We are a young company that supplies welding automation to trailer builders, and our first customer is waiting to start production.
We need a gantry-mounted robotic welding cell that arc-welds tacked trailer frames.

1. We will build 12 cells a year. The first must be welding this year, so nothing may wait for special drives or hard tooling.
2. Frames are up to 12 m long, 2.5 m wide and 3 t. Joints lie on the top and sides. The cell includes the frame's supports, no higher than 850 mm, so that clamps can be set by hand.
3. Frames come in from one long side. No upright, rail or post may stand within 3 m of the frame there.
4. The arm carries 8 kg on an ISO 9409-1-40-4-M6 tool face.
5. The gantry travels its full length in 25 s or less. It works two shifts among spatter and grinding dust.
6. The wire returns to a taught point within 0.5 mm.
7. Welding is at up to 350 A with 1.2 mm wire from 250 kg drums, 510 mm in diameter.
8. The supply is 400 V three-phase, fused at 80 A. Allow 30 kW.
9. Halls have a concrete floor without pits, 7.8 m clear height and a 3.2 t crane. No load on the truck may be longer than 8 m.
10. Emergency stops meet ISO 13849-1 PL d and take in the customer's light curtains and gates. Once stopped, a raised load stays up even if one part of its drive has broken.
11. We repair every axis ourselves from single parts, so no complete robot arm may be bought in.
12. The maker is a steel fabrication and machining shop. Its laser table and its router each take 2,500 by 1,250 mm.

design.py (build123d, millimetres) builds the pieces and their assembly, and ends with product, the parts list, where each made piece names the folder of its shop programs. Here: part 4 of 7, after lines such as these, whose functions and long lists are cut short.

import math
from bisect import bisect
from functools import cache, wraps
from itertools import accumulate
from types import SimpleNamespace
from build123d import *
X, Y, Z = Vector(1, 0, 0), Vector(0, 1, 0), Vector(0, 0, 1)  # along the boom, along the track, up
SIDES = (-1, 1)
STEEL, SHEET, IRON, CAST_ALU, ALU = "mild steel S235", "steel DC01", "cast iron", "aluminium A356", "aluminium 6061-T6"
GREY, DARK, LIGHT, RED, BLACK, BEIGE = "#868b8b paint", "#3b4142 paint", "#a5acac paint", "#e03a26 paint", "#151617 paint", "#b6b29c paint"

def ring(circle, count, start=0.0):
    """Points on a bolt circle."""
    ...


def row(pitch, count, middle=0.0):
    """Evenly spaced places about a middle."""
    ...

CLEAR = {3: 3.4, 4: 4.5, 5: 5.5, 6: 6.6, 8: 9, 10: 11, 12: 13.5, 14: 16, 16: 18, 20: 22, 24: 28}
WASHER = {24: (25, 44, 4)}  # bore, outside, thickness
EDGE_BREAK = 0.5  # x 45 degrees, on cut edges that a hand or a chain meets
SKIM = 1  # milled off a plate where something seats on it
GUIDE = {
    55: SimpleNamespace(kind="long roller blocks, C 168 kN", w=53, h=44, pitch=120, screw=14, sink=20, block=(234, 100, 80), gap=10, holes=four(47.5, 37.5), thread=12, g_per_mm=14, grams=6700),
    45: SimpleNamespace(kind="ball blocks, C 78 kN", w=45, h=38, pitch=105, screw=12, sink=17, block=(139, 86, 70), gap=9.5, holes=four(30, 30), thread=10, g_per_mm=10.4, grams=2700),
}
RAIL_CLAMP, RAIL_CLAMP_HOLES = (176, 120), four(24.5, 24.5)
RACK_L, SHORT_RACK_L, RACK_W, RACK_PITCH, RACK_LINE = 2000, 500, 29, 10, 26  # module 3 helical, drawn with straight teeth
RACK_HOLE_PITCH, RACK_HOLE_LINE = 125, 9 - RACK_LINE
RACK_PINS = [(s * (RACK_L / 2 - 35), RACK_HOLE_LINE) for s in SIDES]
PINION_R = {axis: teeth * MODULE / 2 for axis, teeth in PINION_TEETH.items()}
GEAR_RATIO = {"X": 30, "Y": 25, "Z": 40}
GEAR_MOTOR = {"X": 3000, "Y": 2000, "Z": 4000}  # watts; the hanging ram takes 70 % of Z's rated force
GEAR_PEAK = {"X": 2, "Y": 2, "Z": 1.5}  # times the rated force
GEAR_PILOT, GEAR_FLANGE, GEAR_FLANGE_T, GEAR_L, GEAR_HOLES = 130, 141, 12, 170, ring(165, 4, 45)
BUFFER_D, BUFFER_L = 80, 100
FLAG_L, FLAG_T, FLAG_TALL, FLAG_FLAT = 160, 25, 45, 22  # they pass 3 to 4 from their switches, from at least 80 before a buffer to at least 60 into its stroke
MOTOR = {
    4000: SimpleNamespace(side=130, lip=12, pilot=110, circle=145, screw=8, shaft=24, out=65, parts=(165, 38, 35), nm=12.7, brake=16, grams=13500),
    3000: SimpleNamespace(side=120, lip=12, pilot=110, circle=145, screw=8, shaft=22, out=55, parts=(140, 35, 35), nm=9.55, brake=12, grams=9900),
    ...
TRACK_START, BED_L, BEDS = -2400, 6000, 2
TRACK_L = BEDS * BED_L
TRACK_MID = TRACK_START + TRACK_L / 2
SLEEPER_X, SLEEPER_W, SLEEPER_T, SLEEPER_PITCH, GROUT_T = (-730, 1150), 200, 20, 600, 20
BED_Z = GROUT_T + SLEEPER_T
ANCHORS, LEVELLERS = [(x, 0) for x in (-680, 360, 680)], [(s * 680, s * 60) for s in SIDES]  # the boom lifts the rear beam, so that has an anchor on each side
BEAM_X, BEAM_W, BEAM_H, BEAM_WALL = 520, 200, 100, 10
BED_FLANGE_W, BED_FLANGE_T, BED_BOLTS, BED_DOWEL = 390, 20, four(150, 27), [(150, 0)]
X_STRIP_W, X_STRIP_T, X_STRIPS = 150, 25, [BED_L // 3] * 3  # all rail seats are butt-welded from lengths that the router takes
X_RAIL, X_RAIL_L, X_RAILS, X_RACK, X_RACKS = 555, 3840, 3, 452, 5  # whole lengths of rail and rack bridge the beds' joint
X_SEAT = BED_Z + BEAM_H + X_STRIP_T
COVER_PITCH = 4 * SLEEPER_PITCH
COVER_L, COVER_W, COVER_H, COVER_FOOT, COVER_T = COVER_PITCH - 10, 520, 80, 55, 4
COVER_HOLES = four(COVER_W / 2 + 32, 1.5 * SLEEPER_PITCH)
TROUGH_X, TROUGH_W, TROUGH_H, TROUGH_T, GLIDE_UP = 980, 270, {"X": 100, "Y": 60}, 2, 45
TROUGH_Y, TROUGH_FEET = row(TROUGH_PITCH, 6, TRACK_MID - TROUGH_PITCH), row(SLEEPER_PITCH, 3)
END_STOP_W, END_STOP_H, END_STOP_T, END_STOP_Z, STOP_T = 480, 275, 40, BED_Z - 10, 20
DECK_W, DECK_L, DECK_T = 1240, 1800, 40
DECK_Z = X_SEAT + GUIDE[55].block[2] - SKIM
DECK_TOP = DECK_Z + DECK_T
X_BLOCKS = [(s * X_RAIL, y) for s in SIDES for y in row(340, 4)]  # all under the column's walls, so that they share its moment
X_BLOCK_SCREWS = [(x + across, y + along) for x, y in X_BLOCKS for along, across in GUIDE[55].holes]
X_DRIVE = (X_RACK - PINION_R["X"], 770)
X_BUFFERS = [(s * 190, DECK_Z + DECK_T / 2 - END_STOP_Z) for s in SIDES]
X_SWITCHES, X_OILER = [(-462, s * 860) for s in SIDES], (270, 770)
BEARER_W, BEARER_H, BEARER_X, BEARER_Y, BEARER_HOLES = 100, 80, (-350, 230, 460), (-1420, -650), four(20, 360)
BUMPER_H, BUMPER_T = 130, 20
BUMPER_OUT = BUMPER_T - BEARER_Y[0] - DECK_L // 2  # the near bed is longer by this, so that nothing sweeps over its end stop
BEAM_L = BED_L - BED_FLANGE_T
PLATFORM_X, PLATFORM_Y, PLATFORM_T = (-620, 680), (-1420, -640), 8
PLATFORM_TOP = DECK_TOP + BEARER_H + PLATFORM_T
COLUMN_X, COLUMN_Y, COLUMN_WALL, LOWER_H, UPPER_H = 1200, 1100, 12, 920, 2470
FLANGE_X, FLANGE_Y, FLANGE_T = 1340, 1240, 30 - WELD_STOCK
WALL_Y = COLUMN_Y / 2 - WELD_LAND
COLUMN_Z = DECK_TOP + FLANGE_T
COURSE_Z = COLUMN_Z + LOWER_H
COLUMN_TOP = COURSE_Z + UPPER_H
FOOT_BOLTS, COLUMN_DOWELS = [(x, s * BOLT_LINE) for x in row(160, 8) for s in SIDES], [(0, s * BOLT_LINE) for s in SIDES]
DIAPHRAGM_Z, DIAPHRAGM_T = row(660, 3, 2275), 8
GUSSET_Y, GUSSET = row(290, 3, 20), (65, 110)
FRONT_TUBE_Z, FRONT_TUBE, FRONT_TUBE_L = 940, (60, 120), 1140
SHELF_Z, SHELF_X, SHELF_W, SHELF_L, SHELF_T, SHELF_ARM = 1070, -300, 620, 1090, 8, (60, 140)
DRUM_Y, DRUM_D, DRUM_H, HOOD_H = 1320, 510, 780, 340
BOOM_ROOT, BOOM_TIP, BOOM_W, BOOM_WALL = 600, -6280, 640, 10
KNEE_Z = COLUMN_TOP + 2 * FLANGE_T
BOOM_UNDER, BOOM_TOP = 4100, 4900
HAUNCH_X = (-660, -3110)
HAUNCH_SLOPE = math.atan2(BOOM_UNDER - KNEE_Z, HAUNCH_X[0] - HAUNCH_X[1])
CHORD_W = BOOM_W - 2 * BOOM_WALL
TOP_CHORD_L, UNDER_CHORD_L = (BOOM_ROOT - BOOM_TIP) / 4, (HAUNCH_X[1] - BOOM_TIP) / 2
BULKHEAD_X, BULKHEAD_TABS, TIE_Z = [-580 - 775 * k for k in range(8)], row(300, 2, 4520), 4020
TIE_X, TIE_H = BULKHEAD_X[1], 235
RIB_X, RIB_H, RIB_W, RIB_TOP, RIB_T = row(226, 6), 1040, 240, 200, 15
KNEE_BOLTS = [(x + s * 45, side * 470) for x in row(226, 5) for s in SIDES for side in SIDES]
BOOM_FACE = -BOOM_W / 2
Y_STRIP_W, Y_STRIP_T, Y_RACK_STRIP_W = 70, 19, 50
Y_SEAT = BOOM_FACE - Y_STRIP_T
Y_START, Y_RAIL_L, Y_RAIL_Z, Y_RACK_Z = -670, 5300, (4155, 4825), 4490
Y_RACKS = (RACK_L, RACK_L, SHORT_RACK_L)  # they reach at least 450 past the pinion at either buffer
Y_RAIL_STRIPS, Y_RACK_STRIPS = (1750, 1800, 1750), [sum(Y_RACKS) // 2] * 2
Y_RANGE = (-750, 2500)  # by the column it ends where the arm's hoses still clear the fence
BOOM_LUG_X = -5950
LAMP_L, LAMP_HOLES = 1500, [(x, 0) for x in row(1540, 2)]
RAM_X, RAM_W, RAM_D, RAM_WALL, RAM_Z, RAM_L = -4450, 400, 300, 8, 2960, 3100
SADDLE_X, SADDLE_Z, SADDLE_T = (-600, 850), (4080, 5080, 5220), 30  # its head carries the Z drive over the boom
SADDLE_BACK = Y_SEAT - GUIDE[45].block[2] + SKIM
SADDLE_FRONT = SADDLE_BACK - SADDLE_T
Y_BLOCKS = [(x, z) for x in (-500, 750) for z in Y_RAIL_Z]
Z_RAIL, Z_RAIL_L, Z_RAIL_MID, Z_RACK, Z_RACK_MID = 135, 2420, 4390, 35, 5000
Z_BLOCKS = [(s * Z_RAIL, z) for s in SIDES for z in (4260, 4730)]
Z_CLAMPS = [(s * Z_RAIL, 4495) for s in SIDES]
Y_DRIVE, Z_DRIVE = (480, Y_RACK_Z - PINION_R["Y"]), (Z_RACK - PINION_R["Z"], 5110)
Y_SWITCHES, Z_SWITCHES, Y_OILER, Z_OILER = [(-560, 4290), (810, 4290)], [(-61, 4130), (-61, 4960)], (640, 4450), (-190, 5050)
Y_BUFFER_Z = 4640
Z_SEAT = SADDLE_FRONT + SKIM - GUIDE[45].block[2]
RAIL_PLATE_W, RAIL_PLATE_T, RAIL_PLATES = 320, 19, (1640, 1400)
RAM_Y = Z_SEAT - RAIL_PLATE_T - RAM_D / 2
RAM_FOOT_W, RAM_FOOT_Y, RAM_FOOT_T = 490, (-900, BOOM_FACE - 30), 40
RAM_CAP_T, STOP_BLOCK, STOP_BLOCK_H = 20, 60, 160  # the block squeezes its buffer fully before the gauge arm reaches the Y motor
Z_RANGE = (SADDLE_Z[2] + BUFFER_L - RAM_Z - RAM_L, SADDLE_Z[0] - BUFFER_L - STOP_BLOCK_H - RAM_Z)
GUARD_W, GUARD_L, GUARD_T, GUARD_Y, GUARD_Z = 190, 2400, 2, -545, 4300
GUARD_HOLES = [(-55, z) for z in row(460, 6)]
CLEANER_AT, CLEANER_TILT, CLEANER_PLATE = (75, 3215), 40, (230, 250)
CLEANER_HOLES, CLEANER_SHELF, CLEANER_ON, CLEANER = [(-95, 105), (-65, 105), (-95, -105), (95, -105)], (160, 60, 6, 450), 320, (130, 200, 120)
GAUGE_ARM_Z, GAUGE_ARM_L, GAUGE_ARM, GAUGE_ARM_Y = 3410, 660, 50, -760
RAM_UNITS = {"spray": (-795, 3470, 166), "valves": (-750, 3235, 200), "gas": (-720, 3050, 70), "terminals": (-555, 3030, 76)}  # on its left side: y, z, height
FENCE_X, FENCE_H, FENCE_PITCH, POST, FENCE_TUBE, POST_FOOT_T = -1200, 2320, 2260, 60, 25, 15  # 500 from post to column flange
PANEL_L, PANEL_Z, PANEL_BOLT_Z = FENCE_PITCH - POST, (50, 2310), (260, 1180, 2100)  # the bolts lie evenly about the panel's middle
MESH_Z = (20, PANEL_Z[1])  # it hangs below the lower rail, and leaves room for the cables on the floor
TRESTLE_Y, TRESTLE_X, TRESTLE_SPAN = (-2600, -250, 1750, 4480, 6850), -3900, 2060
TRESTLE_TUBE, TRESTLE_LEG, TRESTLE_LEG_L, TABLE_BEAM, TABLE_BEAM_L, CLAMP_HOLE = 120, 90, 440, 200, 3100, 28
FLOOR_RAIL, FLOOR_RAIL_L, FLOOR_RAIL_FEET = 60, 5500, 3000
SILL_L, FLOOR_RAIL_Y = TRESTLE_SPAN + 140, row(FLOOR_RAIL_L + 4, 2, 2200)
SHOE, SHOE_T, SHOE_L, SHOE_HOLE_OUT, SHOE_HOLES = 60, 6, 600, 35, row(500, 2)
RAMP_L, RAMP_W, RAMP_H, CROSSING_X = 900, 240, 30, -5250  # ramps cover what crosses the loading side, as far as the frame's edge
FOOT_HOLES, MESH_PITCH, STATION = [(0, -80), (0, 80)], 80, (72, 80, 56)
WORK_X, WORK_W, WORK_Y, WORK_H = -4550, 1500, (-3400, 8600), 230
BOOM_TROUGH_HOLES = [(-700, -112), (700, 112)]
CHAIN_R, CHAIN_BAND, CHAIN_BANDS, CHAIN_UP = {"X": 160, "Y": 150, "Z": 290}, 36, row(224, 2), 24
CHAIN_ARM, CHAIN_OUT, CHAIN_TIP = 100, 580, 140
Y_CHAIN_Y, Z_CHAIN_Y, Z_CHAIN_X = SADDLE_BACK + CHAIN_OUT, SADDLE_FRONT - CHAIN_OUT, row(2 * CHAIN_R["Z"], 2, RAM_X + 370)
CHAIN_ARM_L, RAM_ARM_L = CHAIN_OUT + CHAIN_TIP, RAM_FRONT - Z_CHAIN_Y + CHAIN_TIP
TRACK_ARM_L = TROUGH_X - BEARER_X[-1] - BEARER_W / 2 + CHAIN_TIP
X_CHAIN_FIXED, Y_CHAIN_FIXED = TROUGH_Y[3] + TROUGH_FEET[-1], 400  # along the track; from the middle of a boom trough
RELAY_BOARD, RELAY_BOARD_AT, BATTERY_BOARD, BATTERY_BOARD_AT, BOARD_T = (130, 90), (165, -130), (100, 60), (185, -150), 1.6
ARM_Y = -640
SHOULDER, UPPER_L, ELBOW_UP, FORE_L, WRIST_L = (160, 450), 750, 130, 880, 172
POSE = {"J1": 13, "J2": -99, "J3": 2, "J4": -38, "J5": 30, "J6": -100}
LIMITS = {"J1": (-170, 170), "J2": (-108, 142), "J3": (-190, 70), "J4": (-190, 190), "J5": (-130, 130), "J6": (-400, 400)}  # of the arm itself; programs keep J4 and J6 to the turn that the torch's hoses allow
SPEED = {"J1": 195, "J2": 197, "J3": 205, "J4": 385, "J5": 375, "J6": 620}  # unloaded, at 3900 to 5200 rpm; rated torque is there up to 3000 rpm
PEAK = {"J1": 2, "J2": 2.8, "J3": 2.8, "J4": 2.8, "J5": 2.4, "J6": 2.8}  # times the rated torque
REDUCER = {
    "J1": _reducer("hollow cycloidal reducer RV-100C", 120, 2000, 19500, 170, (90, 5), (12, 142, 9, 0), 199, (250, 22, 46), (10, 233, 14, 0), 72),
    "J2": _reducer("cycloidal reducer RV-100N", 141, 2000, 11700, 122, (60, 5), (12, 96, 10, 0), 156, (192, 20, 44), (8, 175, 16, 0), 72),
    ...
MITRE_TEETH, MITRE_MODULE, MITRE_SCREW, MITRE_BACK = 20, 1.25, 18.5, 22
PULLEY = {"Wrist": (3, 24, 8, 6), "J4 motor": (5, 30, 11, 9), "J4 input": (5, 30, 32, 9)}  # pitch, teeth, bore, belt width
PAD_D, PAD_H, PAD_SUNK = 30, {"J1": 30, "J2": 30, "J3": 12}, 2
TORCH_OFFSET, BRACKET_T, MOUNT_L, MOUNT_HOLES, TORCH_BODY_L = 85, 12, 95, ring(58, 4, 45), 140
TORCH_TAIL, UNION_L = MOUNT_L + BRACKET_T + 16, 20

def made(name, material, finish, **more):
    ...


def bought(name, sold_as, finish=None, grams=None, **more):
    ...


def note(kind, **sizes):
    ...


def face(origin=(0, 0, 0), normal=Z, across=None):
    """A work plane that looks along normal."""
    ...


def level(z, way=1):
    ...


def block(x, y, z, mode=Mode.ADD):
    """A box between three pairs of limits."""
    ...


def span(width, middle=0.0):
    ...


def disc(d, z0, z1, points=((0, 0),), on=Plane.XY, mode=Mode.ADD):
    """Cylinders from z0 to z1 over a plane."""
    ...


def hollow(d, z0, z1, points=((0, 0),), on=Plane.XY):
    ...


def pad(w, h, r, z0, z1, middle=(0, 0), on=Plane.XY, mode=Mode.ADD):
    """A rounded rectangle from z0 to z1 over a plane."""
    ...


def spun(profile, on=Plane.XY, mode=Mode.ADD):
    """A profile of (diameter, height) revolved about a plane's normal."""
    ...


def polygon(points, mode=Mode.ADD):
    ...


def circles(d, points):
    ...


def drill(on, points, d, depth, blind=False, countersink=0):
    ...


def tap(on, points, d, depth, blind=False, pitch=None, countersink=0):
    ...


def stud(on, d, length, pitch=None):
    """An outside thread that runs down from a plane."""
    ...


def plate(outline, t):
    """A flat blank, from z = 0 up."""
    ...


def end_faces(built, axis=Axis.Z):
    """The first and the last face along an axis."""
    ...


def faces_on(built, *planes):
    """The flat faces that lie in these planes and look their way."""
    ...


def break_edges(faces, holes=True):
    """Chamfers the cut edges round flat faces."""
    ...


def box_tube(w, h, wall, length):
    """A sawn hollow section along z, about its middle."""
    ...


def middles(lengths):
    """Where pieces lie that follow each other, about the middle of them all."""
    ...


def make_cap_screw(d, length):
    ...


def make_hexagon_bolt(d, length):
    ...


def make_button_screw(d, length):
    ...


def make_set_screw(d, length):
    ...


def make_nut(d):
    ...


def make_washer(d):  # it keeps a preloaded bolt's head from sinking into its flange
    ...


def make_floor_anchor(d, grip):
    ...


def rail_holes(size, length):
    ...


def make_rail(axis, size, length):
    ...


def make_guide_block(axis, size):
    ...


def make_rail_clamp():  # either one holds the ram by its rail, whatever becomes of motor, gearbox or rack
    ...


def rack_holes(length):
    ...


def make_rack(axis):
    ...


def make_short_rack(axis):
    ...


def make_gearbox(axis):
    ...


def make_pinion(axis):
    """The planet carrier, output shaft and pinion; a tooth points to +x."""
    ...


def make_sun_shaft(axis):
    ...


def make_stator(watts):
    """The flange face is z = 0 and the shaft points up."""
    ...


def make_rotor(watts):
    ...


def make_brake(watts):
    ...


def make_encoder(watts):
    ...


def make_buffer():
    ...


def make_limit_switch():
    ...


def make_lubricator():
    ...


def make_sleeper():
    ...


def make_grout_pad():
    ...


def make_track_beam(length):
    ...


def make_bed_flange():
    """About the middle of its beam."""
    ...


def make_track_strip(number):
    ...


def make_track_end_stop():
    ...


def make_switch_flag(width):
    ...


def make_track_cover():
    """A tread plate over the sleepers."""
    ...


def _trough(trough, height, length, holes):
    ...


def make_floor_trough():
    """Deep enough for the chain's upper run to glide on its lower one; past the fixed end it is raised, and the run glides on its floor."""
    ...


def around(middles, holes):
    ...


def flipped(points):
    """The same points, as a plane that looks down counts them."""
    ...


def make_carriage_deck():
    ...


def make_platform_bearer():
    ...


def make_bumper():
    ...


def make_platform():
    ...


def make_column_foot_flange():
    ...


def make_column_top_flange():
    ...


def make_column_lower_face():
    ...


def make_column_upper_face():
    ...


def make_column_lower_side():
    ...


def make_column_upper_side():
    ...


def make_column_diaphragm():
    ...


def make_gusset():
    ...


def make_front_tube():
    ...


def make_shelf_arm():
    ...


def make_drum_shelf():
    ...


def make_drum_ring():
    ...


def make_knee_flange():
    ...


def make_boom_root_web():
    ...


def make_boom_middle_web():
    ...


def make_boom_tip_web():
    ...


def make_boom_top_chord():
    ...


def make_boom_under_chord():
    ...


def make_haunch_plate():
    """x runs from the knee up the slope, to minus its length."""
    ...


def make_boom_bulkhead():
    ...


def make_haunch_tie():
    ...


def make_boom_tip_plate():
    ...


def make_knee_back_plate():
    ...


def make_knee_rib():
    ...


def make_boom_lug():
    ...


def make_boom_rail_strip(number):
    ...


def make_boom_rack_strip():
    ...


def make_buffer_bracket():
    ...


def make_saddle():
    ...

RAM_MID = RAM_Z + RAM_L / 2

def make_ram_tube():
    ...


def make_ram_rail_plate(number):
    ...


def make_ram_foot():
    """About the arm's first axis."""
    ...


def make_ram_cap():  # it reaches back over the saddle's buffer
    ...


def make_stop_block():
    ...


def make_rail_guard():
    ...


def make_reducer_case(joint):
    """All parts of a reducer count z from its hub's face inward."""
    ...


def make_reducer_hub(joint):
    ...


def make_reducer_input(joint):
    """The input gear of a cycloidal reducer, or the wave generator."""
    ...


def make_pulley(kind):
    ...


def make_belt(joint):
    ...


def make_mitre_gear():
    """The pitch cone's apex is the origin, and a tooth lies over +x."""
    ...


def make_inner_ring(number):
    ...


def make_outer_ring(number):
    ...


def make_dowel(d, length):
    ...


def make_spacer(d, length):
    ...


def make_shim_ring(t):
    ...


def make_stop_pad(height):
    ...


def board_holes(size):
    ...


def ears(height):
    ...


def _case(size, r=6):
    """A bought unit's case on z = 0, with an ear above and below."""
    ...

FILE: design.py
@bought("Drum hood", "conical pay-off hood for a 510 wire drum", "black plastic", 1900)
def make_drum_hood():
    with BuildPart() as hood:
        spun([(DRUM_D + 2, -50), (DRUM_D + 30, -50), (DRUM_D + 30, 6), (DRUM_D - 40, 10), (150, HOOD_H), (30, HOOD_H), (30, HOOD_H + 40), (16, HOOD_H + 40),
              (16, HOOD_H - 4), (144, HOOD_H - 4), (DRUM_D - 44, 0), (DRUM_D + 2, 0)])
    return hood.part


@bought("Wire helper drive", "pneumatic wire helper drive", BLACK, 2800)
def make_wire_helper_drive():
    with BuildPart() as drive:
        _case((90, 106, 40))
        block(span(30), span(50), (40, 200))
        pad(110, 110, 15, 200, 320)
        disc(50, -95, 0, on=face((0, 0, 260), X))
    return drive.part


def _lamp(width, drop, tube):
    pad(LAMP_L + 70, min(width, 30), 4, 0, 3)
    block(span(LAMP_L), span(width), (0, drop))
    disc(tube, *span(LAMP_L - 20), on=face((0, 0, drop + tube / 5), X))
    hollow(CLEAR[6] + 1, 0, 3, LAMP_HOLES)


@bought("Batten lamp", "LED batten lamp 1500, 24 V 36 W, IP65", "#fffbe8 plastic", 1900)
def make_batten_lamp():
    with BuildPart() as lamp:
        _lamp(76, 30, 70)
    return lamp.part


@bought("Strip lamp", "LED strip lamp 1500, 24 V 18 W, IP65", "#fffbe8 plastic", 600)
def make_strip_lamp():
    with BuildPart() as lamp:
        _lamp(36, 12, 30)
    return lamp.part


@bought("Dome camera", "dome camera 24 V, stud M10", "black plastic", 420)
def make_dome_camera():
    with BuildPart() as camera:
        disc(96, 0, 105)
        fillet(camera.edges().sort_by(Axis.Z)[-1], 44)
        stud(level(0), 10, 10)
    return camera.part


@made("Cleaner plate", STEEL, BLACK)
def make_cleaner_plate():
    with BuildPart() as back:
        with BuildSketch() as outline:
            RectangleRounded(*CLEANER_PLATE, 10)
            circles(10, CLEANER_HOLES)
        plate(outline, SHELF_T)
    return back.part


@made("Cleaner shelf", STEEL, "#8f8574 paint")
def make_cleaner_shelf():
    """A sawn tube, mitred where it meets the plate; z runs up its slope."""
    w, h, wall, length = CLEANER_SHELF
    with BuildPart() as shelf:
        pad(w, h, 1.5 * wall, -h, length)
        pad(w - 2 * wall, h - 2 * wall, wall / 2, -h, length, mode=Mode.SUBTRACT)
        split(bisect_by=Plane.XY.rotated((CLEANER_TILT, 0, 0)))
        break_edges(faces_on(shelf, level(length)))
        tap(face((0, h / 2, CLEANER_ON), Y), ears(CLEANER[1]), 6, wall)
        drill(face((0, -h / 2, length / 2), -Y), [(0, z) for z in span(180)], 14, wall)
    return shelf.part


@bought("Nozzle cleaner", "pneumatic nozzle reamer with clamp and wire cutter, valves 24 V", "#b9b4aa paint", 7500)
def make_nozzle_cleaner():
    w, h, d = CLEANER
    with BuildPart() as cleaner:
        _case(CLEANER)
        block((-w / 2 - 30, w / 2 + 40), (-h / 2 + 5, -h / 2 + 70), (d - 50, d + 55))  # nozzle clamp
        hollow(30, 0, 60, on=face((0, -h / 2, d + 10), Y))
        disc(56, -h / 2 + 70, h / 2 - 10, on=face((0, 0, d + 10), Y))  # air motor
        disc(44, w / 2 + 40, w / 2 + 95, on=face((0, 38 - h / 2, d), X))  # clamp cylinder
        block((-w / 2 - 70, -w / 2), (0, 80), (40, d + 20))  # wire cutter
    return cleaner.part


@made("Gauge arm", STEEL, GREY)
def make_gauge_arm():
    with BuildPart() as arm:
        box_tube(GAUGE_ARM, GAUGE_ARM, 6, GAUGE_ARM_L)
        break_edges(end_faces(arm))
        for s in SIDES:
            tap(face((0, s * GAUGE_ARM / 2, GAUGE_ARM_L / 2 - 70), Y * s), ears(70), 6, 6)
    return arm.part


@bought("Tool point gauge", "optical tool centre point gauge 24 V", BLACK, 600)
def make_tool_point_gauge():
    with BuildPart() as gauge:
        _case((50, 70, 30))
        disc(100, -12, 12, on=face((0, 0, 70), Y))
        hollow(64, -12, 12, on=face((0, 0, 70), Y))
    return gauge.part


@bought("Gauge amplifier", "amplifier for the tool centre point gauge, 24 V", BLACK, 550)
def make_gauge_amplifier():
    with BuildPart() as box:
        _case((50, 70, 140))
    return box.part


@bought("Spray unit", "anti-spatter spray unit with 1 l tank, valve 24 V", "#f2552c plastic", 1400)
def make_spray_unit():
    with BuildPart() as unit:
        _case((120, RAM_UNITS["spray"][2], 70), r=22)
        disc(36, 70, 82, [(0, 30)])
    return unit.part


@bought("Air valve block", "solenoid valves 24 V for the nozzle cleaner, with filter and regulator", "#25302f paint", 1100)
def make_air_valve_block():
    with BuildPart() as valves:
        _case((64, RAM_UNITS["valves"][2], 40))
        disc(34, 40, 62, [(0, y) for y in row(48, 4)])
    return valves.part


@bought("Gas flow switch", "shielding gas regulator with flow switch 24 V", BLACK, 600)
def make_gas_flow_switch():
    with BuildPart() as switch:
        _case((60, RAM_UNITS["gas"][2], 42))
        disc(36, -130, -20, on=face((0, 0, 24), X))
    return switch.part


@bought("Ram terminal box", "terminal box IP65 for the valves on the ram", "#d6d6d0 plastic", 350)
def make_ram_terminal_box():
    height = RAM_UNITS["terminals"][2]
    with BuildPart() as box:
        _case((50, height, 3))
        block((-130, 0), span(height), (0, 3))  # its bracket
        pad(100, height, 6, 0, 65, (-150, 0))
    return box.part


@bought("Supply point", "floor supply point: isolator 400 V 80 A with earth, with couplings for shielding gas and air", "#c4c6c0 paint", 5200)
def make_supply_point():
    with BuildPart() as box:
        pad(240, 300, 8, 0, 120)
        disc(60, 120, 140)
    return box.part


@bought("Cable ramp", "rubber cable ramp 900 x 240 x 30 for fork trucks, with a channel of 40 x 18", "black rubber", 4400, material="rubber")
def make_cable_ramp():
    """It lies along x, over a cable on the floor."""
    half = [(20, 18), (20, 0), (RAMP_W / 2, 0), (40, RAMP_H)]
    with BuildPart() as ramp:
        with BuildSketch(Plane.YZ) as section:
            polygon(half + [(-y, z) for y, z in reversed(half)])
        extrude(section.sketch, RAMP_L / 2, both=True)
    return ramp.part


@bought("Chain bracket", "end bracket of a 260 wide energy chain", "black plastic", 320)
def make_chain_bracket():
    """The chain leaves toward +x."""
    with BuildPart() as bracket:
        pad(76, 260, 5, 0, 4, (16, 0))
        for y in CHAIN_BANDS:
            pad(36, CHAIN_BAND, 5, 4, 2 * CHAIN_UP, (36, y))
        hollow(CLEAR[8], 0, 4, [(0, y) for y in CHAIN_BANDS])
    return bracket.part


@made("Boom trough", SHEET, GREY)
def make_boom_trough():
    with BuildPart() as trough:
        _trough(trough, TROUGH_H["Y"], TOP_CHORD_L - 10, [(y, -x) for x, y in BOOM_TROUGH_HOLES] + [(y, -Y_CHAIN_FIXED) for y in CHAIN_BANDS])
    return trough.part


def _chain_arm(arm, length):
    """Carries a chain's end bracket near its tip."""
    box_tube(CHAIN_ARM, CHAIN_ARM, 8, length)
    break_edges(end_faces(arm))
    tap(face((0, CHAIN_ARM / 2, length / 2 - CHAIN_TIP), Y), [(0, y) for y in CHAIN_BANDS], 8, 8)


@made("Chain arm", STEEL, GREY)
def make_chain_arm():
    with BuildPart() as arm:
        _chain_arm(arm, CHAIN_ARM_L)
    return arm.part


@made("Ram chain arm", STEEL, GREY)
def make_ram_chain_arm():
    with BuildPart() as arm:
        _chain_arm(arm, RAM_ARM_L)
    return arm.part


@made("Track chain arm", STEEL, GREY)
def make_track_chain_arm():
    with BuildPart() as arm:
        _chain_arm(arm, TRACK_ARM_L)
    return arm.part


# ---------------------------------------------------------------- fence, trestles and work

@made("Foot plate", STEEL, LIGHT)
def make_foot_plate():
    with BuildPart() as foot:
        with BuildSketch() as outline:
            RectangleRounded(100, 220, 10)
        plate(outline, POST_FOOT_T)
        drill(level(POST_FOOT_T), FOOT_HOLES, 14, POST_FOOT_T)
    return foot.part


@made("Fence post {}", STEEL, LIGHT)
def make_fence_post(height):
    with BuildPart() as post:
        box_tube(POST, POST, 6, height)
        break_edges(end_faces(post))
        for s in SIDES:
            tap(face((0, s * POST / 2, 0), Y * s), [(0, -s * (z - POST_FOOT_T - height / 2)) for z in (*PANEL_BOLT_Z, PANEL_BOLT_Z[1] - STATION[1] - 24) if z < height], 6, 6)
    return post.part


@made("Fence rail", STEEL, LIGHT)
def make_fence_rail():
    with BuildPart() as rail:
        box_tube(FENCE_TUBE, FENCE_TUBE, 2, PANEL_L)
        break_edges(end_faces(rail))
    return rail.part


@made("Fence stile", STEEL, LIGHT)
def make_fence_stile():
    with BuildPart() as stile:
        box_tube(FENCE_TUBE, FENCE_TUBE, 2, PANEL_Z[1] - PANEL_Z[0] - FENCE_TUBE)
        for s, d in zip(SIDES, (12, 7)):  # a screw's head passes the first wall and clamps the second
            drill(face((0, s * FENCE_TUBE / 2, 0), Y * s), [(0, z - sum(PANEL_Z) / 2) for z in PANEL_BOLT_Z], d, 2, countersink=d + 2 * EDGE_BREAK)
    return stile.part

@bought("Fence mesh", "welded wire mesh 40 x 40, wire 3", LIGHT, material=STEEL)
def make_fence_mesh():
    long, high = (int(size // MESH_PITCH) + 1 for size in (PANEL_L - 60, MESH_Z[1] - MESH_Z[0] - 40))
    with BuildPart() as mesh:
        with BuildSketch():  # flat wires, every second one drawn
            Rectangle(PANEL_L - FENCE_TUBE, MESH_Z[1] - MESH_Z[0])
            cell = ((PANEL_L - FENCE_TUBE - 3) / long, (MESH_Z[1] - MESH_Z[0] - 3) / high)
            with GridLocations(*cell, long, high):
                Rectangle(cell[0] - 3, cell[1] - 3, mode=Mode.SUBTRACT)
        extrude(amount=3)
    return mesh.part


@made("Trestle sill", STEEL, RED)
def make_trestle_sill():
    with BuildPart() as sill:
        box_tube(TRESTLE_TUBE, TRESTLE_TUBE, 5, SILL_L)
        break_edges(end_faces(sill))
    return sill.part


@made("Trestle shoe", STEEL, DARK)
def make_trestle_shoe():  # an angle across the sill's end, screwed down on the floor rail
    with BuildPart() as shoe:
        block((0, SHOE), (0, SHOE_T), span(SHOE_L))
        block((0, SHOE_T), (0, SHOE), span(SHOE_L))
        note("section", section={"type": "angle", "w": SHOE, "h": SHOE, "wall": SHOE_T}, length=SHOE_L)
        break_edges(end_faces(shoe))
        drill(face((SHOE_HOLE_OUT, SHOE_T, 0), Y), [(0, y) for y in SHOE_HOLES], 10, SHOE_T)
    return shoe.part


@made("Trestle leg", STEEL, RED)
def make_trestle_leg():
    with BuildPart() as leg:
        box_tube(TRESTLE_LEG, TRESTLE_LEG, 5, TRESTLE_LEG_L)
    return leg.part


@made("Clamping beam", STEEL, "#63625c paint")
def make_clamping_beam():
    ends = [(y, s * (TABLE_BEAM_L / 2 - z)) for s in SIDES for y in span(100) for z in range(50, 650, 100)]
    with BuildPart() as beam:
        box_tube(TABLE_BEAM, TABLE_BEAM, 8, TABLE_BEAM_L)
        break_edges(end_faces(beam))
        for normal in (X, -X):
            drill(face(normal * TABLE_BEAM / 2, normal), ends, CLAMP_HOLE, 8, countersink=CLAMP_HOLE + 2 * EDGE_BREAK)  # for the clamps of a system 28 welding table
    return beam.part


@made("Floor rail", STEEL, DARK)
def make_floor_rail():
    with BuildPart() as rail:
        box_tube(FLOOR_RAIL, FLOOR_RAIL, 6, FLOOR_RAIL_L)
        break_edges(end_faces(rail))
        trestles = [y - middle for middle in FLOOR_RAIL_Y for y in TRESTLE_Y if abs(y - middle) < FLOOR_RAIL_L / 2]
        tap(face((0, FLOOR_RAIL / 2, 0), Y), [(0, y + along) for y in trestles for along in SHOE_HOLES], 8, 6)
    return rail.part


@bought("Trailer chassis", "tacked trailer chassis, the work", "#4a4741 paint", material=STEEL, prop=True)
def make_trailer_chassis():
    length = WORK_Y[1] - WORK_Y[0]
    with BuildPart() as chassis:
        for x in span(WORK_W):
            block(span(8, x), span(length), (0, WORK_H))
            for z in (0, WORK_H - 12):
                block(span(150, x), span(length), (z, z + 12))
        for y in row(1480, 9):
            block(span(WORK_W + 900), span(8, y), (20, WORK_H - 20))
        block((-WORK_W / 2 - 450, 100), (-3800, -400), (WORK_H, WORK_H + 6))
    return chassis.part


# ---------------------------------------------------------------- where each copy goes, in the order of assembly

PLACES, BODIES, JOINS, JOINTS, COUPLES, DRIVES, STOPS, CABLES, MOUNTED = {}, {"ground": []}, [], [], [], [], [], [], []
_benches, _corners, _motors = [[]], {}, {}


def at(origin=(0, 0, 0), normal=Z, across=None):
    return face(origin, normal, across).location


def way(frame, direction=Z):
    """A direction of a frame, in the cell."""
    return (frame * Pos(direction)).position - frame.position


def point(frame, *local):
    return (frame * Pos(*local)).position


def copies(part, body, *places):
    """Places copies of a piece on a body, and gives their names."""
    names, box = [], part.bounding_box(optimal=False)
    for place in places:
        PLACES.setdefault(part.label, []).append(place)
        names.append(f"{part.label}-{len(PLACES[part.label])}")
        _corners[names[-1]] = [point(place, x, y, z) for x in (box.min.X, box.max.X) for y in (box.min.Y, box.max.Y) for z in (box.min.Z, box.max.Z)]
    BODIES.setdefault(body, []).extend(names)
    return names


def step(names, comes=Z, travel=None, **more):
    """One step of the order; unless told, the copies come from as far as they are long."""
    along = [corner.dot(comes) for corner in _corners[names[0]]] if travel is None else ()
    _benches[-1].append({"put": names, "from": comes, "travel": travel or round(max(along) - min(along) + 10), **more})
    return names


def put(part, body, *places, comes=Z, travel=None):
    """Copies that go on one after the other."""
    return [step([name], comes, travel)[0] for name in copies(part, body, *places)]


def weld(part, body, *places, to, comes=Z, travel=None):
    """Copies that are MAG-welded to those of the list `to` that they meet; they join that list."""
    names = put(part, body, *places, comes=comes, travel=travel)
    for name in names:
        for other in to:
            shared = sorted(min(max(a), max(b)) - max(min(a), min(b)) for a, b in zip(zip(*_corners[name]), zip(*_corners[other])))
            if shared[0] > -0.1 and shared[1] > 1 and shared[2] > 20:
                JOINS.append([name, other, "weld"])
        to.append(name)
    return names


def weld_seat(make, lengths, body, *places, to, comes=Z):
    """The lengths of a rail seat, end to end along each place's z."""
    for number, middle in enumerate(middles(lengths), 1):
        weld(make(number), body, *[place * Pos(0, 0, middle) for place in places], to=to, comes=comes)


def screws(part, body, frame, points, travel=None):
    """Screws whose heads bear on a frame's plane."""
    return step(copies(part, body, *[frame * Pos(*p) for p in points]), way(frame), travel or round(part.bounding_box(optimal=False).size.Z + 30))


def flange_bolts(z, points):
    """The column's bolts, on hardened washers."""
    screws(make_washer(24), "carriage", level(z).location, points)
    screws(make_hexagon_bolt(24, 60), "carriage", level(z + WASHER[24][2]).location, points)


def sidelong_screws(part, body, frame, points, lift):
    """Screws under an overhang: they are brought over their holes from outside."""
    for p in points:
        _benches[-1].append({"put": copies(part, body, frame * Pos(*p)), "path": [way(frame) * lift, way(frame, Vector(p).normalized() * 400)]})


def anchors(d, grip, held, frame, points):
    for name in screws(make_floor_anchor(d, grip), "ground", frame * Pos(0, 0, grip), points):
        JOINS.append([name, held, "glue"])  # the resin bonds the stud into the concrete, not to the plate, which the nut holds down


def aside():
    """Starts a group that is built on a bench of its own."""
    _benches.append([])


def bring(group, comes=Z, travel=300):
    steps = _benches.pop()
    _benches[-1].append({"group": group, "steps": steps})
    step(["@" + group], comes, travel)


def hinge(name, on, moves, frame, **more):
    JOINTS.append({"name": name, "type": "hinge", "on": on, "moves": moves, "at": frame.position, "axis": way(frame), **more})


def servo(axis, watts, body, frame, comes=None):
    """A motor whose rotor turns on a hinge of its own; gives stator and rotor."""
    rotor = copies(make_rotor(watts), f"{axis} rotor", frame)
    case = [copies(make(watts), body, frame)[0] for make in (make_stator, make_brake, make_encoder)]
    step(case + rotor, -way(frame) if comes is None else comes)
    hinge(f"{axis} rotor", body, f"{axis} rotor", frame)
    _motors[axis] = (body, frame, MOTOR[watts])
    return case[0], rotor[0]


def guide(axis, size, length, rail_body, rails, block_body, blocks, open_end, clamps=()):
    """Rails, screwed down, and their blocks and clamps, run on from one end."""
    g = GUIDE[size]
    for rail in rails:
        put(make_rail(axis, size, length), rail_body, rail, comes=way(rail))
        screws(make_cap_screw(g.screw, 45 if size == 55 else 35), rail_body, rail * Pos(0, 0, g.h - g.sink), [(x, 0) for x in rail_holes(size, length)])
    end = max(rail.position.dot(open_end) for rail in rails) + length / 2 + g.block[0]
    riders = [(make_guide_block(axis, size), place) for place in blocks] + [(make_rail_clamp(), place) for place in clamps]
    for part, place in sorted(riders, key=lambda rider: rider[1].position.dot(open_end)):
        put(part, block_body, place, comes=open_end, travel=round(end - place.position.dot(open_end)))


def racks(axis, body, start, lengths):
    """Racks end to end, from a frame's origin along its x."""
    run = []
    for length, end in zip(lengths, accumulate(lengths)):
        place = start * Pos(end - length / 2, 0, 0)
        run.append((*put(make_rack(axis) if length == RACK_L else make_short_rack(axis), body, place, comes=way(place)), place))
        screws(make_cap_screw(8, 35), body, place * Pos(0, 0, RACK_W - 9), rack_holes(length))
    return run


def rack_drive(axis, body, frame, run, moves, speed):
    """Gearbox, pinion and motor of a linear axis; moves: the way that the pinion goes along the rack as the axis rises."""
    watts, ratio, r = GEAR_MOTOR[axis], GEAR_RATIO[axis], PINION_R[axis]
    rack, place = min(run, key=lambda length: (length[1].position - frame.position).length)
    toward = -way(place, Y)
    onward = way(frame).cross(toward)
    turn = math.degrees(((place.position - frame.position).dot(onward) % RACK_PITCH) / r)
    pinion = copies(make_pinion(axis), f"{axis} pinion", at(frame.position, way(frame), toward) * Rot(0, 0, turn))
    sun = copies(make_sun_shaft(axis), f"{axis} rotor", frame * Rot(0, 0, 45))
    step(copies(make_gearbox(axis), body, frame) + pinion + sun, -way(frame))
    screws(make_cap_screw(10, 35), body, frame * level(-GEAR_FLANGE_T, -1).location, GEAR_HOLES)
    hinge(f"{axis} pinion", body, f"{axis} pinion", frame)
    m, flange = MOTOR[watts], frame * Pos(0, 0, -GEAR_L) * Rot(0, 0, 45)
    stator, rotor = servo(axis, watts, body, flange)
    screws(make_cap_screw(8, 25), body, flange * level(-m.lip, -1).location, ring(m.circle, 4, 45))
    COUPLES.append({"follows": f"{axis} pinion", "drive": axis, "ratio": -moves.dot(onward) * math.degrees(1 / r), "between": [pinion[0], rack], "unit": True})
    COUPLES.append({"follows": f"{axis} rotor", "drive": f"{axis} pinion", "ratio": ratio, "between": [sun[0], pinion[0]], "unit": True})
    force = round(m.nm * ratio * 0.9 / r * 1000, -2)
    DRIVES.append({"joint": axis, "by": [stator, rotor], "rated": force, "peak": GEAR_PEAK[axis] * force, "speed": speed, "brake": True})


TOP_CHORD_X = row(TOP_CHORD_L, 4, (BOOM_ROOT + BOOM_TIP) / 2)
CHAIN_BODIES = {"X": ("ground", "carriage"), "Y": ("carriage", "saddle"), "Z": ("saddle", "ram")}
CHAIN_ENDS = {  # the fixed and the moving bracket
    "X": [at((TROUGH_X, y, BED_Z + TROUGH_T + up), Z, -Y) for y, up in ((X_CHAIN_FIXED, 0), (-1350, 2 * CHAIN_R["X"]))],
    "Y": [at((x, Y_CHAIN_Y, BOOM_TOP + TROUGH_T + up), Z, -X) for x, up in ((TOP_CHORD_X[1] + Y_CHAIN_FIXED, 0), (RAM_X + 180, 2 * CHAIN_R["Y"]))],
    "Z": [at((x - CHAIN_UP, Z_CHAIN_Y, z), X, -Z) for x, z in zip(Z_CHAIN_X[::-1], (5020, 5140))],
}


def under_bracket(end, length, outward):
    """The place of the arm that carries a chain's bracket."""
    return at(point(end, 0, 0, -CHAIN_ARM / 2) - outward * (length / 2 - CHAIN_TIP), outward, way(end).cross(outward))


BED_JOINTS = [at((s * BEAM_X, TRACK_MID, BED_Z + BEAM_H / 2), -Y * s, X * s) for s in SIDES]


def lay_bed(end, beams):
    """Welds the bed at that end of the track and stands it on its levelling screws; gives its sleepers and its end stop's place."""
    aside()
    length = sum(beams)
    bed, tip = [], TRACK_MID + end * (BED_FLANGE_T + length)
    floors = [at((0, TRACK_MID + end * along, 0)) for along in range(SLEEPER_PITCH // 2, length, SLEEPER_PITCH)]
    sleepers = weld(make_sleeper(), "ground", *[floor * Pos(0, 0, GROUT_T) for floor in floors], to=bed)
    for beam, reach in zip(beams, accumulate(beams)):
        weld(make_track_beam(beam), "ground", *[at((s * BEAM_X, TRACK_MID + end * (BED_FLANGE_T + reach - beam / 2), BED_Z + BEAM_H / 2), -Y) for s in SIDES], to=bed)
    weld(make_bed_flange(), "ground", *[joint * Pos(0, 0, -BED_FLANGE_T * (s == end)) for s, joint in zip(SIDES, BED_JOINTS)], to=bed[:], comes=-Y * end)  # the strips only lie over them
    weld_seat(make_track_strip, X_STRIPS, "ground", *[at((s * BEAM_X, TRACK_MID + end * BED_L / 2, X_SEAT - X_STRIP_T / 2), -Y * s, X * s) for s in SIDES], to=bed)
    end_plate = at((0, tip + end * END_STOP_T, END_STOP_Z), -Y * end, X * end)
    weld(make_track_end_stop(), "ground", end_plate, to=bed, comes=Y * end)
    weld(make_switch_flag(FLAG_TALL), "ground", at((X_SWITCHES[0][0] - FLAG_T / 2, TRACK_MID + end * (BED_L - 160), X_SEAT + FLAG_TALL / 2), X), to=bed)
    bring("far bed" if end > 0 else "near bed")
    screws(make_hexagon_bolt(16, 60), "ground", Pos(0, 0, 60), around([(0, floor.position.Y) for floor in floors], LEVELLERS))
    return list(zip(sleepers, floors)), end_plate


def lay_covers():
    for y in row(COVER_PITCH, TRACK_L // COVER_PITCH, TRACK_MID):
        put(make_track_cover(), "ground", at((0, y, BED_Z)))
        screws(make_button_screw(8, 16), "ground", at((0, y, BED_Z + COVER_T)), COVER_HOLES)
    for y in TROUGH_Y:
        foot, up = at((TROUGH_X, y, BED_Z)), GLIDE_UP * (y > X_CHAIN_FIXED)
        holes = [(x, along) for x in CHAIN_BANDS for along in TROUGH_FEET if TRACK_START - BUMPER_OUT < y + along != X_CHAIN_FIXED]
        if up:
            screws(make_spacer(8, GLIDE_UP), "ground", foot, holes)
        put(make_floor_trough(), "ground", foot * Pos(0, 0, up))
        screws(make_button_screw(8, 60 if up else 16), "ground", foot * Pos(0, 0, up + TROUGH_T), holes)


def lay_track():
    (near, near_stop), (far, far_stop) = lay_bed(-1, [BEAM_L, BUMPER_OUT]), lay_bed(1, [BEAM_L])
    for k, joint in enumerate(BED_JOINTS, 1):
        screws(make_hexagon_bolt(16, 60), "ground", joint * Pos(0, 0, BED_FLANGE_T), BED_BOLTS)
        screws(make_nut(16), "ground", against(joint, -BED_FLANGE_T), BED_BOLTS)
        dowels(16, 40, "ground", joint * Pos(0, 0, -BED_FLANGE_T), BED_DOWEL, f"Bed flange-{k}")
    for sleeper, floor in near + far:
        anchors(20, BED_Z, sleeper, floor, ANCHORS)
    pads = copies(make_grout_pad(), "ground", *[floor for _, floor in near + far])
    _benches[-1].append({"put": pads, "in_place": "poured"})
    MOUNTED.extend(pads)
    JOINS.extend([grout, sleeper, "glue"] for grout, (sleeper, _) in zip(pads, near + far))
    lay_covers()
    rails = [at((s * X_RAIL, y, X_SEAT), Z, Y) for y in row(X_RAIL_L, X_RAILS, TRACK_MID) for s in SIDES]
    guide("X", 55, X_RAIL_L, "ground", rails, "carriage", [at((x, y, X_SEAT), Z, Y) for x, y in X_BLOCKS], -Y)
    lengths = [RACK_L] * X_RACKS + [SHORT_RACK_L]
    run = racks("X", "ground", at((X_RACK, TRACK_START + TRACK_L - sum(lengths), X_SEAT), Z, Y), lengths)
    buffers = [screws(make_buffer(), "ground", stop * Pos(0, 0, END_STOP_T), X_BUFFERS)[0] for stop in (near_stop, far_stop)]
    travel = span(TRACK_L - DECK_L - 2 * BUFFER_L, TRACK_MID)
    JOINTS.append({"name": "X", "type": "slide", "on": "ground", "moves": "carriage", "at": (0, 0, X_SEAT), "axis": Y, "range": travel})
    STOPS.extend({"joint": "X", "at": end, "between": [met, buffer]} for end, met, buffer in zip(travel, ("Bumper-1", "Carriage deck-1"), buffers))
    return run


def lay_carriage(run):
    aside()
    frame = []
    weld(make_carriage_deck(), "carriage", at((0, 0, DECK_Z)), to=frame)
    weld(make_platform_bearer(), "carriage", *[at((x, sum(BEARER_Y) / 2, DECK_TOP + BEARER_H / 2), -Y) for x in BEARER_X], to=frame)
    weld(make_bumper(), "carriage", at(((BEARER_X[0] + BEARER_X[-1]) / 2, BEARER_Y[0], DECK_TOP + BEARER_H - BUMPER_H / 2), -Y), to=frame, comes=-Y)
    weld(make_track_chain_arm(), "carriage", under_bracket(CHAIN_ENDS["X"][1], TRACK_ARM_L, X), to=frame, comes=X)
    bring("carriage")
    screws(make_cap_screw(12, 40), "carriage", at((0, 0, DECK_TOP - 14)), X_BLOCK_SCREWS)
    screws(make_limit_switch(), "carriage", at((0, 0, DECK_TOP)), X_SWITCHES)
    screws(make_lubricator(), "carriage", at((0, 0, DECK_TOP)), [X_OILER])
    put(make_platform(), "carriage", at((0, 0, PLATFORM_TOP - PLATFORM_T)))
    for x in BEARER_X:
        screws(make_cap_screw(10, 20), "carriage", at((x, sum(BEARER_Y) / 2, PLATFORM_TOP)), BEARER_HOLES)
    rack_drive("X", "carriage", at((*X_DRIVE, DECK_TOP - SKIM), -Z), run, Y, 500)


def lay_column():
    aside()
    box = []
    weld(make_column_foot_flange(), "carriage", at((0, 0, DECK_TOP + FLANGE_T), -Z), to=box)
    courses = ((COLUMN_Z, make_column_lower_face(), make_column_lower_side()), (COURSE_Z, make_column_upper_face(), make_column_upper_side()))
    for z, wall, side in courses:
        weld(wall, "carriage", at((COLUMN_X / 2 - COLUMN_WALL, 0, z), X), to=box)
        weld(side, "carriage", at((0, WALL_Y, z), -Y), to=box, comes=-X)
    weld(make_column_diaphragm(), "carriage", *[at((0, 0, z)) for z in DIAPHRAGM_Z], to=box, comes=-Y)
    for z, wall, side in courses:
        weld(side, "carriage", at((0, COLUMN_WALL - WALL_Y, z), -Y), to=box, comes=-Y)
        weld(wall, "carriage", at((-COLUMN_X / 2, 0, z), X), to=box, comes=-X)
    weld(make_column_top_flange(), "carriage", at((0, 0, COLUMN_TOP)), to=box)
    weld(make_gusset(), "carriage", *[at((-COLUMN_X / 2, y, COLUMN_TOP), -Y, -X) for y in GUSSET_Y], to=box, comes=-X)
    weld(make_front_tube(), "carriage", at((-COLUMN_X / 2 - FRONT_TUBE[0] / 2, 40, FRONT_TUBE_Z), Y), to=box, comes=-X)
    weld(make_shelf_arm(), "carriage", *[at((x, WALL_Y + SHELF_L / 2 + 10, SHELF_Z - SHELF_ARM[1] / 2), Y) for x in span(480, SHELF_X)], to=box, comes=Y)
    weld(make_drum_shelf(), "carriage", at((SHELF_X, WALL_Y + SHELF_L / 2 + 20, SHELF_Z)), to=box, comes=Y)
    weld(make_drum_ring(), "carriage", at((SHELF_X, DRUM_Y, SHELF_Z + SHELF_T)), to=box)
    bring("column")
    flange_bolts(COLUMN_Z, FOOT_BOLTS)
    dowels(16, 50, "carriage", at((0, 0, DECK_TOP - 25)), COLUMN_DOWELS, "Carriage deck-1")


HAUNCH = Pos(HAUNCH_X[0], 0, KNEE_Z) * Rot(0, math.degrees(HAUNCH_SLOPE), 0)


def lay_boom():
    aside()
    box, webs = [], (make_boom_root_web(), make_boom_middle_web(), make_boom_tip_web())
    weld(make_knee_flange(), "carriage", at((0, 0, KNEE_Z), -Z), to=box)
    for web in webs:
        weld(web, "carriage", at((0, -BOOM_FACE, BOOM_UNDER), -Y), to=box)
    haunch, = weld(make_haunch_plate(), "carriage", HAUNCH, to=box)
    weld(make_boom_under_chord(), "carriage", *[at((x, 0, BOOM_UNDER)) for x in row(UNDER_CHORD_L, 2, BOOM_TIP + UNDER_CHORD_L)], to=box, comes=-Z)
    box.remove(haunch)  # it slopes away under the bulkheads
    weld(make_boom_bulkhead(), "carriage", *[at((x - DIAPHRAGM_T / 2, 0, (BOOM_UNDER + BOOM_TOP) / 2), X) for x in BULKHEAD_X], to=box, comes=-Y)
    weld(make_haunch_tie(), "carriage", at((TIE_X - DIAPHRAGM_T / 2, 0, TIE_Z), X), to=box, comes=-Y)
    near = [weld(web, "carriage", at((0, BOOM_FACE + BOOM_WALL, BOOM_UNDER), -Y), to=box, comes=-Y)[0] for web in webs]
    JOINS.extend([web, haunch, "weld"] for web in near[:2])
    weld(make_boom_top_chord(), "carriage", *[at((x, 0, BOOM_TOP - BOOM_WALL)) for x in TOP_CHORD_X], to=box)
    weld(make_boom_tip_plate(), "carriage", at((BOOM_TIP - BOOM_WALL, 0, (BOOM_UNDER + BOOM_TOP) / 2), X), to=box, comes=-X)
    weld(make_knee_back_plate(), "carriage", at((BOOM_ROOT, 0, KNEE_Z), X), to=box, comes=X)
    for s in SIDES:
        weld(make_knee_rib(), "carriage", *[at((x - s * RIB_T / 2, s * BOOM_W / 2, KNEE_Z), X * s, Y * s) for x in RIB_X], to=box, comes=Y * s)
    weld(make_boom_lug(), "carriage", *[at((BOOM_LUG_X, y - COLUMN_WALL / 2, BOOM_UNDER), Y) for y in span(CHORD_W - 40)], to=box, comes=-Z)
    strip_y = BOOM_FACE - Y_STRIP_T / 2
    weld_seat(make_boom_rail_strip, Y_RAIL_STRIPS, "carriage", *[at((Y_START - Y_RAIL_L / 2, strip_y, z), X, Z) for z in Y_RAIL_Z], to=box, comes=-Y)
    weld_seat(lambda number: make_boom_rack_strip(), Y_RACK_STRIPS, "carriage", at((Y_START - sum(Y_RACKS) / 2, strip_y, Y_RACK_Z - RACK_HOLE_LINE), X, Z), to=box, comes=-Y)
    ends = [RAM_X + edge + end + s * BUFFER_L for s, edge, end in zip(SIDES, SADDLE_X, Y_RANGE)]
    weld(make_buffer_bracket(), "carriage", at((ends[0] - STOP_T, BOOM_FACE, Y_BUFFER_Z), X), at((ends[1], BOOM_FACE, Y_BUFFER_Z), X), to=box, comes=-Y)
    for s, x in zip(SIDES, ends):
        weld(make_gusset(), "carriage", *[at((x + s * STOP_T, BOOM_FACE, z + s * COLUMN_WALL / 2), -Z * s, X * s) for z in span(70, Y_BUFFER_Z)], to=box, comes=-Y)
    weld(make_switch_flag(FLAG_TALL), "carriage", *[at((RAM_X + x + end, BOOM_FACE - FLAG_TALL / 2, z - FLAG_T / 2)) for (x, z), end in zip(Y_SWITCHES, Y_RANGE)], to=box, comes=-Y)
    bring("boom")
    flange_bolts(KNEE_Z, KNEE_BOLTS)
    dowels(16, 50, "carriage", at((0, 0, KNEE_Z - FLANGE_T - 25)), COLUMN_DOWELS, "Column top flange-1")
    guide("Y", 45, Y_RAIL_L, "carriage", [at((Y_START - Y_RAIL_L / 2, Y_SEAT, z), -Y) for z in Y_RAIL_Z], "saddle", [at((RAM_X + x, Y_SEAT, z), -Y) for x, z in Y_BLOCKS], -X)
    JOINTS.append({"name": "Y", "type": "slide", "on": "carriage", "moves": "saddle", "at": (RAM_X, Y_SEAT, Y_RACK_Z), "axis": X, "range": Y_RANGE})
    for s, x, end in zip(SIDES, ends, Y_RANGE):
        buffer = put(make_buffer(), "carriage", at((x, SADDLE_BACK - SADDLE_T / 2, Y_BUFFER_Z), -X * s), comes=-X * s)
        STOPS.append({"joint": "Y", "at": end, "between": ["Saddle-1", *buffer]})
    return racks("Y", "carriage", at((Y_START, Y_SEAT, Y_RACK_Z), -Y, -X), Y_RACKS)


GAUGE = at((RAM_X + RAM_W / 2 + GAUGE_ARM_L / 2, GAUGE_ARM_Y, GAUGE_ARM_Z), X)


def lay_saddle_and_ram(y_run):
    front, back = at((RAM_X, SADDLE_FRONT, 0), -Y), at((RAM_X, SADDLE_BACK, 0), Y)
    aside()
    ram = []
    weld(make_ram_foot(), "ram", at((RAM_X, ARM_Y, RAM_Z - RAM_FOOT_T)), to=ram)
    weld(make_ram_tube(), "ram", at((RAM_X, RAM_Y, RAM_MID)), to=ram)
    weld_seat(make_ram_rail_plate, RAIL_PLATES, "ram", at((RAM_X, Z_SEAT - RAIL_PLATE_T / 2, RAM_MID)), to=ram, comes=Y)
    weld(make_ram_cap(), "ram", at((RAM_X, RAM_Y, RAM_Z + RAM_L)), to=ram)
    for s in SIDES:
        weld(make_gusset(), "ram", *[at((RAM_X + x - s * COLUMN_WALL / 2, RAM_Y + s * RAM_D / 2, RAM_Z), X * s, Y * s) for x in span(RAM_W - 40)], to=ram, comes=Y * s)
    weld(make_gauge_arm(), "ram", GAUGE, to=ram, comes=X)
    weld(make_stop_block(), "ram", at((RAM_X, SADDLE_BACK - SADDLE_T / 2, RAM_Z + STOP_BLOCK_H / 2)), to=ram)
    weld(make_switch_flag(FLAG_FLAT), "ram", *[at((RAM_X + x, Z_SEAT, z - end), Y, Z) for (x, z), end in zip(Z_SWITCHES, Z_RANGE[::-1])], to=ram, comes=Y)
    weld(make_ram_chain_arm(), "ram", under_bracket(CHAIN_ENDS["Z"][1], RAM_ARM_L, -Y), to=ram, comes=-Y)
    on_rails = lambda points: [at((RAM_X + x, Z_SEAT, z), Y, Z) for x, z in points]
    guide("Z", 45, Z_RAIL_L, "ram", on_rails((s * Z_RAIL, Z_RAIL_MID) for s in SIDES), "saddle", on_rails(Z_BLOCKS), Z, on_rails(Z_CLAMPS))
    z_run = racks("Z", "ram", at((RAM_X + Z_RACK, Z_SEAT, Z_RACK_MID + RACK_L / 2), Y, -Z), [RACK_L])
    for number, pin in enumerate(RACK_PINS[::-1], 1):
        dowels(8, 40, "ram", z_run[0][1] * Pos(0, 0, -15), [pin], f"Ram rail plate {number}-1")
    aside()
    saddle = []
    weld(make_saddle(), "saddle", at((RAM_X, SADDLE_BACK, SADDLE_Z[0]), -Y), to=saddle)
    for end, outward in ((CHAIN_ENDS["Y"][1], Y), (CHAIN_ENDS["Z"][0], -Y)):
        weld(make_chain_arm(), "saddle", under_bracket(end, CHAIN_ARM_L, outward), to=saddle, comes=outward)
    bring("saddle", Y, CHAIN_ARM_L)
    screws(make_cap_screw(10, 45), "saddle", back, flipped(around(Z_BLOCKS, GUIDE[45].holes) + around(Z_CLAMPS, RAIL_CLAMP_HOLES)))
    screws(make_limit_switch(), "saddle", back, flipped(Z_SWITCHES))
    JOINTS.append({"name": "Z", "type": "slide", "on": "saddle", "moves": "ram", "at": (RAM_X, Z_SEAT, Y_RACK_Z), "axis": Z, "range": Z_RANGE})
    for s, z, end, met in zip((1, -1), (SADDLE_Z[2], SADDLE_Z[0]), Z_RANGE, ("Ram cap-1", "Stop block-1")):
        buffer = put(make_buffer(), "saddle", at((RAM_X, SADDLE_BACK - SADDLE_T / 2, z), Z * s), comes=Z * s)
        STOPS.append({"joint": "Z", "at": end, "between": [met, *buffer]})
    bring("saddle and ram", -Y)
    screws(make_cap_screw(10, 45), "saddle", front, around(Y_BLOCKS, GUIDE[45].holes))
    screws(make_limit_switch(), "saddle", front, Y_SWITCHES)
    screws(make_lubricator(), "saddle", front, [Y_OILER])
    screws(make_lubricator(), "saddle", back, flipped([Z_OILER]))
    for s in SIDES:
        guard = at((RAM_X + s * RAM_W / 2, GUARD_Y, GUARD_Z), X * s)
        put(make_rail_guard(), "ram", guard, comes=X * s)
        screws(make_button_screw(8, 12), "ram", guard * Pos(0, 0, GUARD_T), GUARD_HOLES)
    rack_drive("Y", "saddle", at((RAM_X + Y_DRIVE[0], SADDLE_FRONT + SKIM, Y_DRIVE[1]), Y, Z), y_run, X, 500)
    rack_drive("Z", "saddle", at((RAM_X + Z_DRIVE[0], SADDLE_BACK - SKIM, Z_DRIVE[1]), -Y), z_run, -Z, 300)


def against(frame, z=0.0):
    """The frame turned over, at that height."""
    return frame * level(z, -1).location


def reducer(joint, case, hub, gear, comes):
    """Its three parts, each given as (body, place)."""
    parts = [copies(make(joint), *where)[0] for make, where in ((make_reducer_case, case), (make_reducer_hub, hub), (make_reducer_input, gear))]
    step(parts, comes, REDUCER[joint].length + 60)


def reducer_screws(joint, frame, body, length):
    r = REDUCER[joint]
    screws(make_cap_screw(r.case_bolts[0], length), body, against(frame, r.flange[1]), r.case_holes)


def hub_screws(joint, frame, body, wall, length, travel=None):
    r = REDUCER[joint]
    screws(make_cap_screw(r.hub_bolts[0], length), body, against(frame, -wall), r.hub_holes, travel)


def motor_screws(joint, body, frame, length):
    m = MOTOR[REDUCER[joint].watts]
    screws(make_cap_screw(m.screw, length), body, against(frame, -m.lip), ring(m.circle, 4, 45), sum(m.parts))


def flanged_servo(joint, body, frame, length):
    motor = servo(joint, REDUCER[joint].watts, body, frame)
    motor_screws(joint, body, frame, length)
    return motor


def arm_joint(joint, on, moves, frame, motor, geared, sense):
    """A driven hinge, and its reducer's input, which turns with the body `geared`."""
    r, output = REDUCER[joint], "J4 reducer case-1" if joint == "J4" else f"{joint} reducer hub-1"
    hinge(joint, on, moves, frame, range=[limit - POSE[joint] for limit in LIMITS[joint]])
    COUPLES.append({"follows": geared, "drive": joint, "ratio": sense * r.ratio, "between": [f"{joint} reducer input-1", output], "unit": True})
    rated = MOTOR[r.watts].nm * r.ratio * (0.8 if joint < "J4" else 0.75)
    DRIVES.append({"joint": joint, "by": motor, "rated": round(rated), "peak": round(PEAK[joint] * rated), "speed": SPEED[joint], "brake": True})
    if joint == "J6":  # its belt passes J5, so its motor also turns once for each turn of J5; the couples leave that share out
        DRIVES[-1]["with"] = "J5"


def end_stops(joint, body, frame, points, dog):
    """The pads that the dog meets at the ends of the joint's range."""
    pads = screws(make_stop_pad(PAD_H[joint]), body, frame, points)
    STOPS.extend({"joint": joint, "at": limit - POSE[joint], "between": [dog, stop]} for limit, stop in zip(LIMITS[joint], (pads[0], pads[-1])))


def grease_plugs(body, frame, points):
    screws(make_set_screw(8, 8), body, frame * Pos(0, 0, -1), points)


def pulley(kind, body, frame):
    """A pulley with its set screw on the shaft's flat."""
    name, = put(make_pulley(kind), body, frame, comes=way(frame), travel=30)
    screws(make_set_screw(3, 5), body, frame * at((PULLEY[kind][2] / 2 + 4.5, 0, 0), X), [(0, 0)], 22)
    return name

def belt(joint, body, driver, driven, wheels, turns):
    name, = copies(make_belt(joint), body, at(driver.position, way(driver), driven.position - driver.position))
    _benches[-1].append({"put": [name], "in_place": "wound"})  # the endless belt is slipped over its pulleys with the motor slid in
    COUPLES.append({"follows": f"{joint} rotor", "drive": turns, "between": wheels, "belt": name})


def bearing(number, frame, shaft, housing, comes):
    """A ball bearing pressed on a shaft and into a housing, each given as (copy, body)."""
    rings = [copies(make(number), body, frame)[0] for make, (_, body) in ((make_inner_ring, shaft), (make_outer_ring, housing))]
    step(rings, comes, 40)
    JOINS.extend([race, seat_of[0], "press"] for race, seat_of in zip(rings, (shaft, housing)))


def mitre_shaft(sleeve, shaft, turning, frame, seats, turn):
    """A sleeve of the wrist with its shaft, two bearings and mitre gear, which is shimmed to its mounting distance on the bench."""
    aside()
    housing, spun_frame = put(sleeve, "wrist", frame), frame * Rot(0, 0, turn)
    axle = put(shaft, turning, spun_frame, comes=way(frame))
    for s, z in zip(SIDES, seats):
        bearing(688, frame * Pos(0, 0, z), (*axle, turning), (*housing, "wrist"), way(frame) * s)
    put(make_shim_ring(seats[0] - MITRE_BACK), turning, frame * Pos(0, 0, MITRE_BACK), comes=-way(frame), travel=20)
    gear, = put(make_mitre_gear(), turning, spun_frame, comes=-way(frame))
    screws(make_set_screw(3, 5), turning, spun_frame * at((8.5, 0, MITRE_SCREW), X), [(0, 0)])
    bring(turning, way(frame), 150)
    hinge(turning, "wrist", turning, frame)
    return gear


def dowels(d, length, body, frame, points, tight_in):
    for p in points:
        JOINS.append([*put(make_dowel(d, length), body, frame * Pos(*p), comes=way(frame)), tight_in, "press"])


def board(part, size, body, frame):
    """A board on four spacers over a tapped sheet."""
    screws(make_spacer(3, 8), body, frame, board_holes(size))
    put(part, body, frame * Pos(0, 0, 8), comes=way(frame))
    screws(make_cap_screw(3, 14), body, frame * Pos(0, 0, 8 + BOARD_T), board_holes(size))


BASE = at((RAM_X, ARM_Y, RAM_Z - RAM_FOOT_T + SKIM), -Z, Y)
TURRET = BASE * Rot(0, 0, POSE["J1"])
UPPER = TURRET * Pos(SHOULDER[0], 0, SHOULDER[1]) * Rot(0, POSE["J2"], 0)
ELBOW = UPPER * Pos(0, 0, UPPER_L) * Rot(0, POSE["J3"], 0)
FORE = ELBOW * Pos(0, 0, ELBOW_UP) * Rot(POSE["J4"], 0, 0)
WRIST = FORE * Pos(FORE_L, 0, 0) * Rot(0, POSE["J5"], 0)
FLANGE = WRIST * Pos(WRIST_L, 0, 0) * Rot(POSE["J6"], 0, 0) * at(normal=X, across=Z)
TORCH = FLANGE * Pos(TORCH_OFFSET, 0, BRACKET_T)
NECK, UNION = TORCH * Pos(0, 0, MOUNT_L + TORCH_BODY_L), TORCH * Pos(0, 0, MOUNT_L - TORCH_TAIL)
